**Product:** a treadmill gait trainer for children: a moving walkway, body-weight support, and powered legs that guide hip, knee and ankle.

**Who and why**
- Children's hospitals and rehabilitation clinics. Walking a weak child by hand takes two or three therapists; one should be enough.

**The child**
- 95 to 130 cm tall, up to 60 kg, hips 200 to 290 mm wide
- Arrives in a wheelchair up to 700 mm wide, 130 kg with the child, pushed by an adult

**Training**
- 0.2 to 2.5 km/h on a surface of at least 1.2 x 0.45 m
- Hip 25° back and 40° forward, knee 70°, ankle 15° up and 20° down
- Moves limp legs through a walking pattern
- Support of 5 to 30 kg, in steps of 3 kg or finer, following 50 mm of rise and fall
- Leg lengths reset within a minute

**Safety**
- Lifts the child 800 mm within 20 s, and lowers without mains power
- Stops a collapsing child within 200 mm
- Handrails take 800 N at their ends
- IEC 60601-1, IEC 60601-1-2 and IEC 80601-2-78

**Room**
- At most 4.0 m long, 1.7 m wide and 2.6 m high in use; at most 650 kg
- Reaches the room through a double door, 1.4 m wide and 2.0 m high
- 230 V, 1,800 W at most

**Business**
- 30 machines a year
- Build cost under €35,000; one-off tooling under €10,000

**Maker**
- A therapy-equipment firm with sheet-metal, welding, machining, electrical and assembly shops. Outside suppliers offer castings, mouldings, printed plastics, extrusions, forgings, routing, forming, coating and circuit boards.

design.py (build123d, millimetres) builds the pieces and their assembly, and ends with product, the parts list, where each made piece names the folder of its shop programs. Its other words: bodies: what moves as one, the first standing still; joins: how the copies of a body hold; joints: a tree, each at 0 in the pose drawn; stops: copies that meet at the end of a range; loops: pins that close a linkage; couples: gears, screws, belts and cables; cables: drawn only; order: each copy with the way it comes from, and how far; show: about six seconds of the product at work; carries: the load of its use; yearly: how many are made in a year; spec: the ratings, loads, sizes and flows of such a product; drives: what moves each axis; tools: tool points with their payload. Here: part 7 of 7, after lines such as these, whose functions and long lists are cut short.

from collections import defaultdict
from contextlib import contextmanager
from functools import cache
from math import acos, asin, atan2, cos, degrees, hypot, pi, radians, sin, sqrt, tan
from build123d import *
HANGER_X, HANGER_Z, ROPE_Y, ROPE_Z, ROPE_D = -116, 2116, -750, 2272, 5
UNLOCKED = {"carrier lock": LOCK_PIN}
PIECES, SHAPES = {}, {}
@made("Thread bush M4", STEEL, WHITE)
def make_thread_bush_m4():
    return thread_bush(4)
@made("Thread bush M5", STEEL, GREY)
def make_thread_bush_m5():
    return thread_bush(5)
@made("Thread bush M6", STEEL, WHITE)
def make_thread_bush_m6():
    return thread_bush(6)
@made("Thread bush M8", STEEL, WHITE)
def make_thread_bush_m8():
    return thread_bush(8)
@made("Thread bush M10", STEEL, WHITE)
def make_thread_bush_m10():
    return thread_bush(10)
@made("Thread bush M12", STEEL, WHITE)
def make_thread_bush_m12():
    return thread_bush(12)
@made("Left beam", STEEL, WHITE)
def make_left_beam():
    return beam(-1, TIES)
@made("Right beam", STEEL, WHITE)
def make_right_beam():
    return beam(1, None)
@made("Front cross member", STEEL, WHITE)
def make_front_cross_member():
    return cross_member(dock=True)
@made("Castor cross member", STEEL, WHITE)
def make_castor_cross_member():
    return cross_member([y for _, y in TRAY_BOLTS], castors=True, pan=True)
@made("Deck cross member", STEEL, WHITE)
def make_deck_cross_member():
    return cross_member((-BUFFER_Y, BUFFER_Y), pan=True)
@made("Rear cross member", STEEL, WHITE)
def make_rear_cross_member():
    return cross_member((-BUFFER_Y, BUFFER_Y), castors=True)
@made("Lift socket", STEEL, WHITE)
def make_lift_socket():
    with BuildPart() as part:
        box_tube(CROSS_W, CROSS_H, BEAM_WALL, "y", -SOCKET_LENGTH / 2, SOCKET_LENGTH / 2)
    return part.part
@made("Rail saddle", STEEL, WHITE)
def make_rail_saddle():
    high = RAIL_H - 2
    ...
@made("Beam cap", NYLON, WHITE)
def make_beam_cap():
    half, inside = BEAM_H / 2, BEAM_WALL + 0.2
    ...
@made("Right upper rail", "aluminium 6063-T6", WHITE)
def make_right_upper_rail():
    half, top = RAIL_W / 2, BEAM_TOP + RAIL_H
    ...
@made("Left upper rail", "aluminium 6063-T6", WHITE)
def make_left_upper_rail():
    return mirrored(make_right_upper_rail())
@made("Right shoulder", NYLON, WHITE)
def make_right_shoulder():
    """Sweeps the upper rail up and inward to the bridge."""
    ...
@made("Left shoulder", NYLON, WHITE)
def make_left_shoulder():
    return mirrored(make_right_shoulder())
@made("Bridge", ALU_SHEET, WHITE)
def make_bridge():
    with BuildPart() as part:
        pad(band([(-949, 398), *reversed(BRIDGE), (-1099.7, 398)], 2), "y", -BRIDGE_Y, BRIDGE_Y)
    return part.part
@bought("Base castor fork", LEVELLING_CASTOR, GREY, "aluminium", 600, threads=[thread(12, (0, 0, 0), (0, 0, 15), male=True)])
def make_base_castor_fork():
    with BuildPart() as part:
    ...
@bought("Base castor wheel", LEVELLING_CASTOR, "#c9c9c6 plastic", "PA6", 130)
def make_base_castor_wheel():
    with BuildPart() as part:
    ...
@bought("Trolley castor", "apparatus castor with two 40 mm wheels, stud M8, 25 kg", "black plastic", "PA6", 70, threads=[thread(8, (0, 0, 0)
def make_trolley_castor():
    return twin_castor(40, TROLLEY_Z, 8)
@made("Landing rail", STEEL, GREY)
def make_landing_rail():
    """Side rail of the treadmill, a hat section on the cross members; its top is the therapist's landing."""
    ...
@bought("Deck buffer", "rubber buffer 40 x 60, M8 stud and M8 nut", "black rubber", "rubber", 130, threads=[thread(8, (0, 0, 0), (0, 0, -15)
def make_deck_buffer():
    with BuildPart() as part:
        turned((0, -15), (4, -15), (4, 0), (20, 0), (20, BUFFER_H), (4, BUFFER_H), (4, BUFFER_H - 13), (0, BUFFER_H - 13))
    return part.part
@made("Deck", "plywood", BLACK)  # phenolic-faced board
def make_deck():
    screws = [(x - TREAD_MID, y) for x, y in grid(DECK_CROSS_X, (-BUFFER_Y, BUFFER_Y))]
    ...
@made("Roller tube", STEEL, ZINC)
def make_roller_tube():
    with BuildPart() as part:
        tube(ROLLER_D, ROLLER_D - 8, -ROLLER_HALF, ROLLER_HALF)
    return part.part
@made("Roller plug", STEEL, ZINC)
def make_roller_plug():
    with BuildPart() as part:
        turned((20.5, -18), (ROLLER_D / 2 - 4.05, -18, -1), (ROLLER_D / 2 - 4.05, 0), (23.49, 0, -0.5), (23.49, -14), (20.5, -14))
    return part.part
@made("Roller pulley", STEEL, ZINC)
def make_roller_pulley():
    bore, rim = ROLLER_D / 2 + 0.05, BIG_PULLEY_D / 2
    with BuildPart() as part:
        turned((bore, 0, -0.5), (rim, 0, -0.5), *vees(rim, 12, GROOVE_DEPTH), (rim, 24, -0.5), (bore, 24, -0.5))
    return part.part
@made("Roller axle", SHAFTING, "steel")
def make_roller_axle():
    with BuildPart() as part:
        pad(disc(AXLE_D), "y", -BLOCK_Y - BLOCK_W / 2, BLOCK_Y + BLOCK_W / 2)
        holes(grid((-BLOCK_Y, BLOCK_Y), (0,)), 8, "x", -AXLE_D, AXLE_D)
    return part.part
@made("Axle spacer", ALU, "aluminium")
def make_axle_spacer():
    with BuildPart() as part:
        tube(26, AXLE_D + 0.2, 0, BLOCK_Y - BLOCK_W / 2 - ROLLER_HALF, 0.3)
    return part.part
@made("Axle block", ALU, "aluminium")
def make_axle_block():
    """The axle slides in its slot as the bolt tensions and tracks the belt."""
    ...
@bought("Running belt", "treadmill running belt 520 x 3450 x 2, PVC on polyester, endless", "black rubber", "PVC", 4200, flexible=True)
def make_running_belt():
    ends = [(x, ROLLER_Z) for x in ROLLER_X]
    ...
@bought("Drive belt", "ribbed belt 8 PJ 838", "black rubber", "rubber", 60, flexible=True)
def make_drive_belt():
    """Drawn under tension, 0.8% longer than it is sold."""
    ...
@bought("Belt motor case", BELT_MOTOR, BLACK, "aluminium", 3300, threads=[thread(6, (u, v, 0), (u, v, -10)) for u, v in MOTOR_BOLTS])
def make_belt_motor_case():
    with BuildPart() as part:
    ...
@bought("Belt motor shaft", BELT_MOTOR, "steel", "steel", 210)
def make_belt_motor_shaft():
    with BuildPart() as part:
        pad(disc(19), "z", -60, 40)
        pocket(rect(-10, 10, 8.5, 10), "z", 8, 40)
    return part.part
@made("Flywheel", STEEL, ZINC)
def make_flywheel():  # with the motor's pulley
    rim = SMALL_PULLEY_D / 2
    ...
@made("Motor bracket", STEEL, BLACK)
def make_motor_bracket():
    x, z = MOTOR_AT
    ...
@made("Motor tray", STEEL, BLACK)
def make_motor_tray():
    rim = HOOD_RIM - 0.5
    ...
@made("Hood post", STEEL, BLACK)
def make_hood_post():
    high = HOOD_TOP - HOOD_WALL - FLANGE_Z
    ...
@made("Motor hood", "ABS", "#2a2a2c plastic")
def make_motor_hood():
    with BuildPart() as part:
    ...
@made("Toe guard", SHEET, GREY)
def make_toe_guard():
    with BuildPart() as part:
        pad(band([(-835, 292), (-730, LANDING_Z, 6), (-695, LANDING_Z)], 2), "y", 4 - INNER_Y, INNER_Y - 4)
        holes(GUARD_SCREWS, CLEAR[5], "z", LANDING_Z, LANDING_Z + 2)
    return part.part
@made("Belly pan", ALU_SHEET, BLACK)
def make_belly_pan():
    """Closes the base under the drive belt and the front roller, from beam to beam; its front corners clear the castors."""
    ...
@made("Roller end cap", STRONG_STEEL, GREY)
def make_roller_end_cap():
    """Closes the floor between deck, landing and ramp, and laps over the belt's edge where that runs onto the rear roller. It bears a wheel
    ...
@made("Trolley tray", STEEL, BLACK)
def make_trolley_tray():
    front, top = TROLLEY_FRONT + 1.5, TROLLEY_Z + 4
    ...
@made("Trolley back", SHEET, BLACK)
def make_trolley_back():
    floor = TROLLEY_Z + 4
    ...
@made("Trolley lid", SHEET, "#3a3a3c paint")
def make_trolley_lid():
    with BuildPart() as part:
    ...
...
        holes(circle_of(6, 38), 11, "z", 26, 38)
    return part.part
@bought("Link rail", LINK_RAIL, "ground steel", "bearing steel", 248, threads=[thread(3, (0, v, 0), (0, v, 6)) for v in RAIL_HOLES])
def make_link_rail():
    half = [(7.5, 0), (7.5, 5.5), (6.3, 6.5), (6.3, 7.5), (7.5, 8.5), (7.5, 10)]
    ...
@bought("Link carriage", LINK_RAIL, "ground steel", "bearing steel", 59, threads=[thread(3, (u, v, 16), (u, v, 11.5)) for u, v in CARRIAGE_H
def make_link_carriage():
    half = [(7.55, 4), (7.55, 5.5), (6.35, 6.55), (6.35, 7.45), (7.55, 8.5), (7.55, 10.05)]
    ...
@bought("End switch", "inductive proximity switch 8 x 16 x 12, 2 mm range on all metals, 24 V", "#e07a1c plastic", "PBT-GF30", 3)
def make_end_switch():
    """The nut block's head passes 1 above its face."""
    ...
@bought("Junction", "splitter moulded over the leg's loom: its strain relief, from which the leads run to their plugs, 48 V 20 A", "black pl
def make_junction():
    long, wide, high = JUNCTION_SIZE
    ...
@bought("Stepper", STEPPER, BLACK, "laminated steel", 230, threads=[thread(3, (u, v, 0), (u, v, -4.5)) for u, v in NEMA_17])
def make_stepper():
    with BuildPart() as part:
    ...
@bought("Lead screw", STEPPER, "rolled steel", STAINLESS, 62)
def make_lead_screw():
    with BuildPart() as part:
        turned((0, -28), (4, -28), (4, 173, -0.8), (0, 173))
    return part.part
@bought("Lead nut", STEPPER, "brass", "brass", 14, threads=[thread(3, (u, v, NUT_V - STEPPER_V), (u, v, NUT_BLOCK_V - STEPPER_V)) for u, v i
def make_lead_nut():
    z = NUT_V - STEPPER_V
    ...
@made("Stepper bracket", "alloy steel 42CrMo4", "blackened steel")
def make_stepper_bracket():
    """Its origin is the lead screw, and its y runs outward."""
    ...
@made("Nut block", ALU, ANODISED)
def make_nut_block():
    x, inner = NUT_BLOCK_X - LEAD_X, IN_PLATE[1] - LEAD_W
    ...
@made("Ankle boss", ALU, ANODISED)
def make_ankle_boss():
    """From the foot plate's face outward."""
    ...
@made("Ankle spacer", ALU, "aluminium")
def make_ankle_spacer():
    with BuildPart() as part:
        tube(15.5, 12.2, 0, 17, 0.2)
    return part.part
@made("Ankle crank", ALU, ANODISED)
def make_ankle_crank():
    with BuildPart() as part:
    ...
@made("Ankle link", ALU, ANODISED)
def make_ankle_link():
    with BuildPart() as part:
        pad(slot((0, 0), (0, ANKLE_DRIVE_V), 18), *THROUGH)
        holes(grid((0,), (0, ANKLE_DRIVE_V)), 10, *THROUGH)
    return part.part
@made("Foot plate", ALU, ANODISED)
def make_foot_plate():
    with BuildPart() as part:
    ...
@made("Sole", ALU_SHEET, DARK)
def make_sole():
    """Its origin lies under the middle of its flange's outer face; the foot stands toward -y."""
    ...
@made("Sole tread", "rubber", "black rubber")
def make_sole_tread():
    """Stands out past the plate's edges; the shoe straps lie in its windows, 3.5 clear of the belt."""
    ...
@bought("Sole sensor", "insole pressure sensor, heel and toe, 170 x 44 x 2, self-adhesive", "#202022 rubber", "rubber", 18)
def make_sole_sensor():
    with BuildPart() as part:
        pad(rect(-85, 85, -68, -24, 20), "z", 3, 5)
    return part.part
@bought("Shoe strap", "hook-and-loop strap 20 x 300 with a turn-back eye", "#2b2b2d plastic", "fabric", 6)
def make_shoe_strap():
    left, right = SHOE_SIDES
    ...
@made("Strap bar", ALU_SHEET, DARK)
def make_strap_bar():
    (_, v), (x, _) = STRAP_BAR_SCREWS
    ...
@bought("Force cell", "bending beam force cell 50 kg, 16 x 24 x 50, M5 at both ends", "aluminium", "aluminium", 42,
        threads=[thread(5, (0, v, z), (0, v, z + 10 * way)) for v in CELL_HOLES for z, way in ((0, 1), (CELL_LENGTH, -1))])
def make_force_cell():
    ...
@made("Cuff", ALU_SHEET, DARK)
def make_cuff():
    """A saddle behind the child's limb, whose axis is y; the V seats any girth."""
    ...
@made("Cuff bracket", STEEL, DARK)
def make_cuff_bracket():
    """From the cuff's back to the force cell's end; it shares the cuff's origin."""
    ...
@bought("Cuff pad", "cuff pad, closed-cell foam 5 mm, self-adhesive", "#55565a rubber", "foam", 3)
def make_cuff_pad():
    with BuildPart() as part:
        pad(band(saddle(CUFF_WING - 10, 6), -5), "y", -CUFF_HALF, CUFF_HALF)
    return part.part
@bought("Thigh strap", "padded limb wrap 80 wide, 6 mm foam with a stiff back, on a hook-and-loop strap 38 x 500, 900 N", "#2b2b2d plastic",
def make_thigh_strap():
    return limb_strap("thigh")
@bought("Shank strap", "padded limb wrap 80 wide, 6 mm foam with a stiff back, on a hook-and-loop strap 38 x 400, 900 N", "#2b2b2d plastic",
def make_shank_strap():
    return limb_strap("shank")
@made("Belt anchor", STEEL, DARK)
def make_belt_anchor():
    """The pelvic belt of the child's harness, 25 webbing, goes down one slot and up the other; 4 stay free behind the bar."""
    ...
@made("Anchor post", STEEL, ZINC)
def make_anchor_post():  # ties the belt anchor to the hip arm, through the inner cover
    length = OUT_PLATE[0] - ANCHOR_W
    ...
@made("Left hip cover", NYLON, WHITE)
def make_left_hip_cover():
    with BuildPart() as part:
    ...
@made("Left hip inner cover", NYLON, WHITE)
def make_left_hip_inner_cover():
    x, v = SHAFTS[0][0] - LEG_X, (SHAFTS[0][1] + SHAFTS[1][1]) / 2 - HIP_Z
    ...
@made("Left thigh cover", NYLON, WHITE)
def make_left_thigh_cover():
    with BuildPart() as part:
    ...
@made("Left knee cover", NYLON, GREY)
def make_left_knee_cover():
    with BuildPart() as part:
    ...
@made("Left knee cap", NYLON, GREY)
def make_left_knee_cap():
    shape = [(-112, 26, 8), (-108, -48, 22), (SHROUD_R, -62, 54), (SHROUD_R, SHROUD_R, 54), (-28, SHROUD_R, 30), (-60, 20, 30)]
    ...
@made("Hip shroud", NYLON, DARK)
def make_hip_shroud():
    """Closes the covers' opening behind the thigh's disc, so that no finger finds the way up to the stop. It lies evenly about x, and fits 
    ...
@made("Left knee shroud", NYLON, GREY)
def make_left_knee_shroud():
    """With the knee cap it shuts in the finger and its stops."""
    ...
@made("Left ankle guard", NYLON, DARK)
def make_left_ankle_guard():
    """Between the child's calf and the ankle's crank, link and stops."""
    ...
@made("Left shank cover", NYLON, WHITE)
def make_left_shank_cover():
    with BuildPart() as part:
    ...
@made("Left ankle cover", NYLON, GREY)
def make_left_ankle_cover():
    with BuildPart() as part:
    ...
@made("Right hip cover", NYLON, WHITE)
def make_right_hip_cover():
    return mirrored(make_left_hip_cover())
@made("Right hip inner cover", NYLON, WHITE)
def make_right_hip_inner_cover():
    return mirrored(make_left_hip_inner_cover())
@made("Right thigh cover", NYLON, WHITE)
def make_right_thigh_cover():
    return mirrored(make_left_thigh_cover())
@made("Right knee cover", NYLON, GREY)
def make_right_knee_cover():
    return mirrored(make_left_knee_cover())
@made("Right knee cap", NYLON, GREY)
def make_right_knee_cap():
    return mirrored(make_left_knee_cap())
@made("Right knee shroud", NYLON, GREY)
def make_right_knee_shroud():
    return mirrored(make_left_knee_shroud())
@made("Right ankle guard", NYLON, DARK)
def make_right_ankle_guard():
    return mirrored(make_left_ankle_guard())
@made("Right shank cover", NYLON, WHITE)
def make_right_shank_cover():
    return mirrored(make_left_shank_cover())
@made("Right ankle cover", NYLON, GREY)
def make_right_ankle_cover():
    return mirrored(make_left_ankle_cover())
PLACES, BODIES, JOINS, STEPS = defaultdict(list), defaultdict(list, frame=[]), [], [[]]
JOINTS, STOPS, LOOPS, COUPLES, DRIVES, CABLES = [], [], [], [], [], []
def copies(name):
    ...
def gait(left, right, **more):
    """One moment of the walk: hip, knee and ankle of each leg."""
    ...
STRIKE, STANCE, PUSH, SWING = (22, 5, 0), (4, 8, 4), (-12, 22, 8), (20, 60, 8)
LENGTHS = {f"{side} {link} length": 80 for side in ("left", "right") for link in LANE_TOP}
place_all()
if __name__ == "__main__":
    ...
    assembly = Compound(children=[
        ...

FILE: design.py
        *copies("Pole collar"),  # Pole collar
        *copies("Screen pole"),  # Screen pole
        *copies("Clamping lever"),  # Clamping lever
        *copies("Port cap"),  # Port cap
        *copies("Stem collar"),  # Stem collar
        *copies("Screen head"),  # Screen head
        *copies("Screen tilt plate"),  # Screen tilt plate
        *copies("Screen"),  # Screen
        *copies("Cap screw M4x10"),  # Cap screw M4x10
        *copies("Hinge block"),  # Hinge block
        *copies("Dowel 10x40"),  # Dowel 10x40
        *copies("Gate rail"),  # Gate rail
        *copies("Latch post"),  # Latch post
        *copies("Hinge post"),  # Hinge post
        *copies("Carrier cheek"),  # Carrier cheek
        *copies("Spring lug"),  # Spring lug
        *copies("Striker"),  # Striker
        *copies("Switch flag"),  # Switch flag
        *copies("Knuckle web"),  # Knuckle web
        *copies("Knuckle"),  # Knuckle
        *copies("Gate skin"),  # Gate skin
        *copies("Flanged bush 20x25"),  # Flanged bush 20x25
        *copies("Lower bar"),  # Lower bar
        *copies("Pivot tube"),  # Pivot tube
        *copies("Flanged bush 12x17"),  # Flanged bush 12x17
        *copies("Pivot bolt"),  # Pivot bolt
        *copies("Upper bar"),  # Upper bar
        *copies("Gas spring tube"),  # Gas spring tube
        *copies("Gas spring rod"),  # Gas spring rod
        *copies("Spring spacer"),  # Spring spacer
        *copies("Shoulder screw 8x20"),  # Shoulder screw 8x20
        *copies("Pelvis plate"),  # Pelvis plate
        *copies("Width shaft"),  # Width shaft
        *copies("Back plate"),  # Back plate
        *copies("Button screw M4x12"),  # Button screw M4x12
        *copies("Back pad"),  # Back pad
        *copies("Carrier lock"),  # Carrier lock
        *copies("Carrier lock pin"),  # Carrier lock pin
        *copies("Thin nut M20"),  # Thin nut M20
        *copies("Joint servo drive"),  # Joint servo drive
        *copies("Stepper driver"),  # Stepper driver
        *copies("Motion controller"),  # Motion controller
        *copies("Safety relay"),  # Safety relay
        *copies("Fuse block 24 V"),  # Fuse block 24 V
        *copies("Shunt regulator"),  # Shunt regulator
        *copies("Loom terminal"),  # Loom terminal
        *copies("Force amplifier"),  # Force amplifier
        *copies("Board spacer"),  # Board spacer
        *copies("Fuse board"),  # Fuse board
        *copies("Cap screw M3x14"),  # Cap screw M3x14
        *copies("Hinge pin"),  # Hinge pin
        *copies("Shaft end washer"),  # Shaft end washer
        *copies("Set screw M8x20"),  # Set screw M8x20
        *copies("Latch shaft"),  # Latch shaft
        *copies("Latch hook"),  # Latch hook
        *copies("Latch lever"),  # Latch lever
        *copies("Dowel 4x30"),  # Dowel 4x30
        *copies("Gate switch"),  # Gate switch
        *copies("Thin nut M12"),  # Thin nut M12
        *copies("Hip arm"),  # Hip arm
        *copies("Stop sleeve"),  # Stop sleeve
        *copies("Hip shroud"),  # Hip shroud
        *copies("Anchor post"),  # Anchor post
        *copies("Junction"),  # Junction
        *copies("Cap screw M4x16"),  # Cap screw M4x16
        *copies("Width block"),  # Width block
        *copies("Width bush"),  # Width bush
        *copies("Cap screw M8x20"),  # Cap screw M8x20
        *copies("Bearing housing"),  # Bearing housing
        *copies("Roller bearing outer ring"),  # Roller bearing outer ring
        *copies("Roller bearing inner ring"),  # Roller bearing inner ring
        *copies("Lip seal"),  # Lip seal
        *copies("Output hub"),  # Output hub
        *copies("Bearing clamp"),  # Bearing clamp
        *copies("Gear housing"),  # Gear housing
        *copies("Flexspline 100"),  # Flexspline 100
        *copies("Cup washer"),  # Cup washer
        *copies("Cap screw M5x14"),  # Cap screw M5x14
        *copies("Circular spline 100"),  # Circular spline 100
        *copies("Cap screw M3x12"),  # Cap screw M3x12
        *copies("Motor housing"),  # Motor housing
        *copies("Bearing 6800 outer ring"),  # Bearing 6800 outer ring
        *copies("Bearing 6800 inner ring"),  # Bearing 6800 inner ring
        *copies("Stator"),  # Stator
        *copies("Rotor shaft"),  # Rotor shaft
        *copies("Rotor"),  # Rotor
        *copies("Motor shield"),  # Motor shield
        *copies("Wave generator 100"),  # Wave generator 100
        *copies("Set screw M3x5"),  # Set screw M3x5
        *copies("Set screw M5x6"),  # Set screw M5x6
        *copies("Encoder hub"),  # Encoder hub
        *copies("Motor encoder ring"),  # Motor encoder ring
        *copies("Cap screw M3x35"),  # Cap screw M3x35
        *copies("Encoder rod"),  # Encoder rod
        *copies("Output encoder ring"),  # Output encoder ring
        *copies("Encoder board"),  # Encoder board
        *copies("Cap screw M3x6"),  # Cap screw M3x6
        *copies("Cap screw M4x45"),  # Cap screw M4x45
        *copies("Upper thigh plate"),  # Upper thigh plate
        *copies("Link rail"),  # Link rail
        *copies("Link carriage"),  # Link carriage
        *copies("Dowel 4x20"),  # Dowel 4x20
        *copies("Cap screw M4x14"),  # Cap screw M4x14
        *copies("Lower thigh plate"),  # Lower thigh plate
        *copies("Grommet 10x8"),  # Grommet 10x8
        *copies("End switch"),  # End switch
        *copies("Cap screw M3x10"),  # Cap screw M3x10
        *copies("Stepper bracket"),  # Stepper bracket
        *copies("Thigh spine"),  # Thigh spine
        *copies("Flexspline 50"),  # Flexspline 50
        *copies("Circular spline 50"),  # Circular spline 50
        *copies("Wave generator 50"),  # Wave generator 50
        *copies("Cap screw M3x40"),  # Cap screw M3x40
        *copies("Upper shank plate"),  # Upper shank plate
        *copies("Lower shank plate"),  # Lower shank plate
        *copies("Ankle boss"),  # Ankle boss
        *copies("Bearing 6901 outer ring"),  # Bearing 6901 outer ring
        *copies("Bearing 6901 inner ring"),  # Bearing 6901 inner ring
        *copies("Ankle spacer"),  # Ankle spacer
        *copies("Stepper"),  # Stepper
        *copies("Lead screw"),  # Lead screw
        *copies("Lead nut"),  # Lead nut
        *copies("Nut block"),  # Nut block
        *copies("Cap screw M3x16"),  # Cap screw M3x16
        *copies("Cap screw M5x20"),  # Cap screw M5x20
        *copies("Dowel 3x20"),  # Dowel 3x20
        *copies("Ankle crank"),  # Ankle crank
        *copies("Ankle shim"),  # Ankle shim
        *copies("Foot plate"),  # Foot plate
        *copies("Shoulder screw 12x30"),  # Shoulder screw 12x30
        *copies("Ankle link"),  # Ankle link
        *copies("Flanged bush 8x9"),  # Flanged bush 8x9
        *copies("Shoulder screw 8x10"),  # Shoulder screw 8x10
        *copies("Force cell"),  # Force cell
        *copies("Cap screw M5x16"),  # Cap screw M5x16
        *copies("Left thigh cover"),  # Left thigh cover
        *copies("Left shank cover"),  # Left shank cover
        *copies("Left ankle cover"),  # Left ankle cover
        *copies("Left knee shroud"),  # Left knee shroud
        *copies("Left knee cover"),  # Left knee cover
        *copies("Tapping screw 4.2x25"),  # Tapping screw 4.2x25
        *copies("Left knee cap"),  # Left knee cap
        *copies("Button screw M4x16"),  # Button screw M4x16
        *copies("Strap bar"),  # Strap bar
        *copies("Sole"),  # Sole
        *copies("Sole sensor"),  # Sole sensor
        *copies("Sole tread"),  # Sole tread
        *copies("Left ankle guard"),  # Left ankle guard
        *copies("Cap screw M4x12"),  # Cap screw M4x12
        *copies("Shoe strap"),  # Shoe strap
        *copies("Cuff"),  # Cuff
        *copies("Cuff stud"),  # Cuff stud
        *copies("Cuff pad"),  # Cuff pad
        *copies("Cuff bracket"),  # Cuff bracket
        *copies("Nut M5"),  # Nut M5
        *copies("Thigh strap"),  # Thigh strap
        *copies("Shank strap"),  # Shank strap
        *copies("Left hip inner cover"),  # Left hip inner cover
        *copies("Belt anchor"),  # Belt anchor
        *copies("Button screw M6x16"),  # Button screw M6x16
        *copies("Width knob"),  # Width knob
        *copies("Left hip cover"),  # Left hip cover
        *copies("Right thigh cover"),  # Right thigh cover
        *copies("Right shank cover"),  # Right shank cover
        *copies("Right ankle cover"),  # Right ankle cover
        *copies("Right knee shroud"),  # Right knee shroud
        *copies("Right knee cover"),  # Right knee cover
        *copies("Right knee cap"),  # Right knee cap
        *copies("Right ankle guard"),  # Right ankle guard
        *copies("Right hip inner cover"),  # Right hip inner cover
        *copies("Right hip cover"),  # Right hip cover
        *copies("Band spacer"),  # Band spacer
        *copies("Lower band"),  # Lower band
        *copies("Grommet 40x2"),  # Grommet 40x2
        *copies("Fan"),  # Fan
        *copies("Button screw M4x10"),  # Button screw M4x10
        *copies("Button screw M5x16"),  # Button screw M5x16
        *copies("Upper band"),  # Upper band
        *copies("Housing cap"),  # Housing cap
        *copies("Stop button"),  # Stop button
        *copies("Stop contacts"),  # Stop contacts
        *copies("Gate handle"),  # Gate handle
        *copies("Button screw M5x14"),  # Button screw M5x14
        *copies("Tapping screw 4.2x13"),  # Tapping screw 4.2x13
        *copies("Cabinet floor"),  # Cabinet floor
        *copies("Cabinet shell"),  # Cabinet shell
        *copies("Cabinet back"),  # Cabinet back
        *copies("Grommet 30x4"),  # Grommet 30x4
        *copies("Cabinet castor"),  # Cabinet castor
        *copies("Nut M10"),  # Nut M10
        *copies("Hoist drive"),  # Hoist drive
        *copies("Hoist battery"),  # Hoist battery
        *copies("Stack sensor"),  # Stack sensor
        *copies("Lowering button"),  # Lowering button
        *copies("Washer M10"),  # Washer M10
        *copies("Cap screw M10x70"),  # Cap screw M10x70
        *copies("Weight plate"),  # Weight plate
        *copies("Light plate"),  # Light plate
        *copies("Winch carriage"),  # Winch carriage
        *copies("Carriage guide"),  # Carriage guide
        *copies("Selector bar"),  # Selector bar
        *copies("Winch case"),  # Winch case
        *copies("Winch shaft"),  # Winch shaft
        *copies("Countersunk screw M6x25"),  # Countersunk screw M6x25
        *copies("Drum key"),  # Drum key
        *copies("Rope drum"),  # Rope drum
        *copies("Set screw M8x12"),  # Set screw M8x12
        *copies("Rope ferrule"),  # Rope ferrule
        *copies("Drum guard"),  # Drum guard
        *copies("Selector pin"),  # Selector pin
        *copies("Selector handle"),  # Selector handle
        *copies("Selector button"),  # Selector button
        *copies("Guide rod"),  # Guide rod
        *copies("Stack cushion"),  # Stack cushion
        *copies("Stack stand"),  # Stack stand
        *copies("Head bar"),  # Head bar
        *copies("Fall buffer"),  # Fall buffer
        *copies("Fall buffer rod"),  # Fall buffer rod
        *copies("Button screw M8x25"),  # Button screw M8x25
        *copies("Button screw M8x20"),  # Button screw M8x20
        *copies("Bezel face"),  # Bezel face
        *copies("Bezel band"),  # Bezel band
        *copies("Cabinet panel"),  # Cabinet panel
        *copies("Window pane"),  # Window pane
        *copies("Cabinet door"),  # Cabinet door
        *copies("Door pull"),  # Door pull
        *copies("Door lock"),  # Door lock
        *copies("Door lock tongue"),  # Door lock tongue
        *copies("Ramp deck"),  # Ramp deck
        *copies("Ramp rib"),  # Ramp rib
        *copies("Ramp foot"),  # Ramp foot
        *copies("Ramp tread"),  # Ramp tread
        *copies("Left ramp cheek"),  # Left ramp cheek
        *copies("Right ramp cheek"),  # Right ramp cheek
    ])

product = {
    "name": "Walkbot K gait trainer for children",
    "yearly": 30,
    "pieces": PIECES,
    "bodies": dict(BODIES),
    "joins": JOINS,
    "joints": JOINTS,
    "stops": STOPS,
    "loops": LOOPS,
    "couples": COUPLES,
    "drives": DRIVES,
    "tools": [{"on": "Hanger spine-1", "at": [HANGER_X, 0, HANGER_Z], "payload_kg": 60}],
    # 230 V 8 A: fused inlet, filter and breaker, isolating transformer; from there to the 24 V supply and, through the third and the first contactor in series, to the 48 V supply and the belt's drive.
    # Earth: from the inlet to a stud in the trolley's tray, and from that to studs in its lid, its back and the motor tray, 3 mm wires.
    # 48 V 21 A: 48 V supply, 8 mm trunk through the right beam and column, shunt regulator and fuse board in the gate, six fused 5 mm leads to the joint servo drives (8 A, peak 20 A).
    # 24 V 18.8 A: 24 V supply to the supply fuse block beside it, where each of its three ways has its fuse.
    # 24 V switched, 16 A fuse: second contactor, and from that to the hoist drive (8 mm) and by an 8 mm trunk to the first fuse block and the four stepper drivers.
    # 24 V always on: 5 A fuse to the computer and its screen (7 mm); 4 A fuse and a 4 mm trunk to the second fuse block: motion controller, both safety relays, force amplifier, fan (3 mm lead).
    # 5 V 0.15 A: from each joint servo drive to its encoder board, which answers by SSI on RS-422 twisted pairs, screened from the motor's cores; each pair has a TVS array at the board's plug.
    # Hip, knee and ankle motors (48 V, 4.5 A, peak 9 A) and their encoder boards: one joint servo drive each; loom terminal, the leg's loom (12, 10, 8 mm), junction, 4 mm and 3 mm leads.
    # Thigh and shank steppers (24 V 1.5 A), their encoders and end switches: one stepper driver each; loom terminal, the leg's loom, junction, 3 mm and 2 mm leads.
    # Cuff force cells and sole sensors: force amplifier; loom terminal, the leg's loom, junction, 2 mm leads. Load pin of the hoist: force amplifier, 4 mm cable down the right column.
    # Belt motor (230 V 4.5 A), its brake and encoder: belt servo drive, 9 mm cable. Winch motor (24 V 7 A), its brake, encoder and limit switch: hoist drive, through the hoist battery's relay,
    # 7 mm cable. Stack sensor: the hoist drive's position input, 3 mm cable.
    # Stop: the buttons on the rear housing and on the cabinet and the pendant's socket lie in series on both channels of the first safety relay (4 mm cables). It lights the signal lamp,
    # releases the second relay (3 mm) and drops all three contactors (4 mm): joints, length drives, belt and hoist lose their supply, and the brakes of belt and winch fall in.
    # Gate: the switches at its flag and at its hook lie in series on both channels of the second safety relay (4 mm), which takes the torque off the joint drives (3 mm) and off the belt's drive
    # (4 mm trunk to its safe torque off), and drops the two mains contactors, one on each channel. Their mirror contacts lie in the relay's reset loop, so a welded one bars the next start.
    # With the gate open or unlatched, joints and belt are dead, while the hoist lifts the child out of the chair and the lengths are set.
    # Lowering after a stop or without mains: while the lowering button is held (4 mm cable), the hoist battery frees the brake and runs the winch down.
    # Data: computer to motion controller, screen and socket box (6 mm), and to the belt's and the hoist's drives (4 mm); from the motion controller, EtherCAT from joint drive to
    # joint drive (4 mm; it carries the torque-off pair too), and CAN to the stepper drivers and the force amplifier (3 mm).
    "cables": CABLES,
    "order": STEPS[0],
    "show": [
        {"move": UNLOCKED, "seconds": 0.3},
        {"move": {"pelvis": 25.2, "drum": 823}, "seconds": 1},
        {"move": LENGTHS, "seconds": 1},
        *[{"move": gait(left, right, **{"front roller": 260 * k, "counterweight": 30 + 25 * (k % 2)}), "seconds": 0.6}
          for k, (left, right) in enumerate([(STRIKE, PUSH), (STANCE, SWING), (PUSH, STRIKE), (SWING, STANCE)] * 2, 1)]],
    "carries": [{"on": ["Running belt-1"], "newtons": 600}, {"on": ["Ramp tread-1"], "newtons": 1500}, {"on": ["Hanger spine-1"], "newtons": 667}],
    "spec": {"grams": 575000, "size": [3970, 1495, 2335], "volts": 230, "watts": 1800},
}
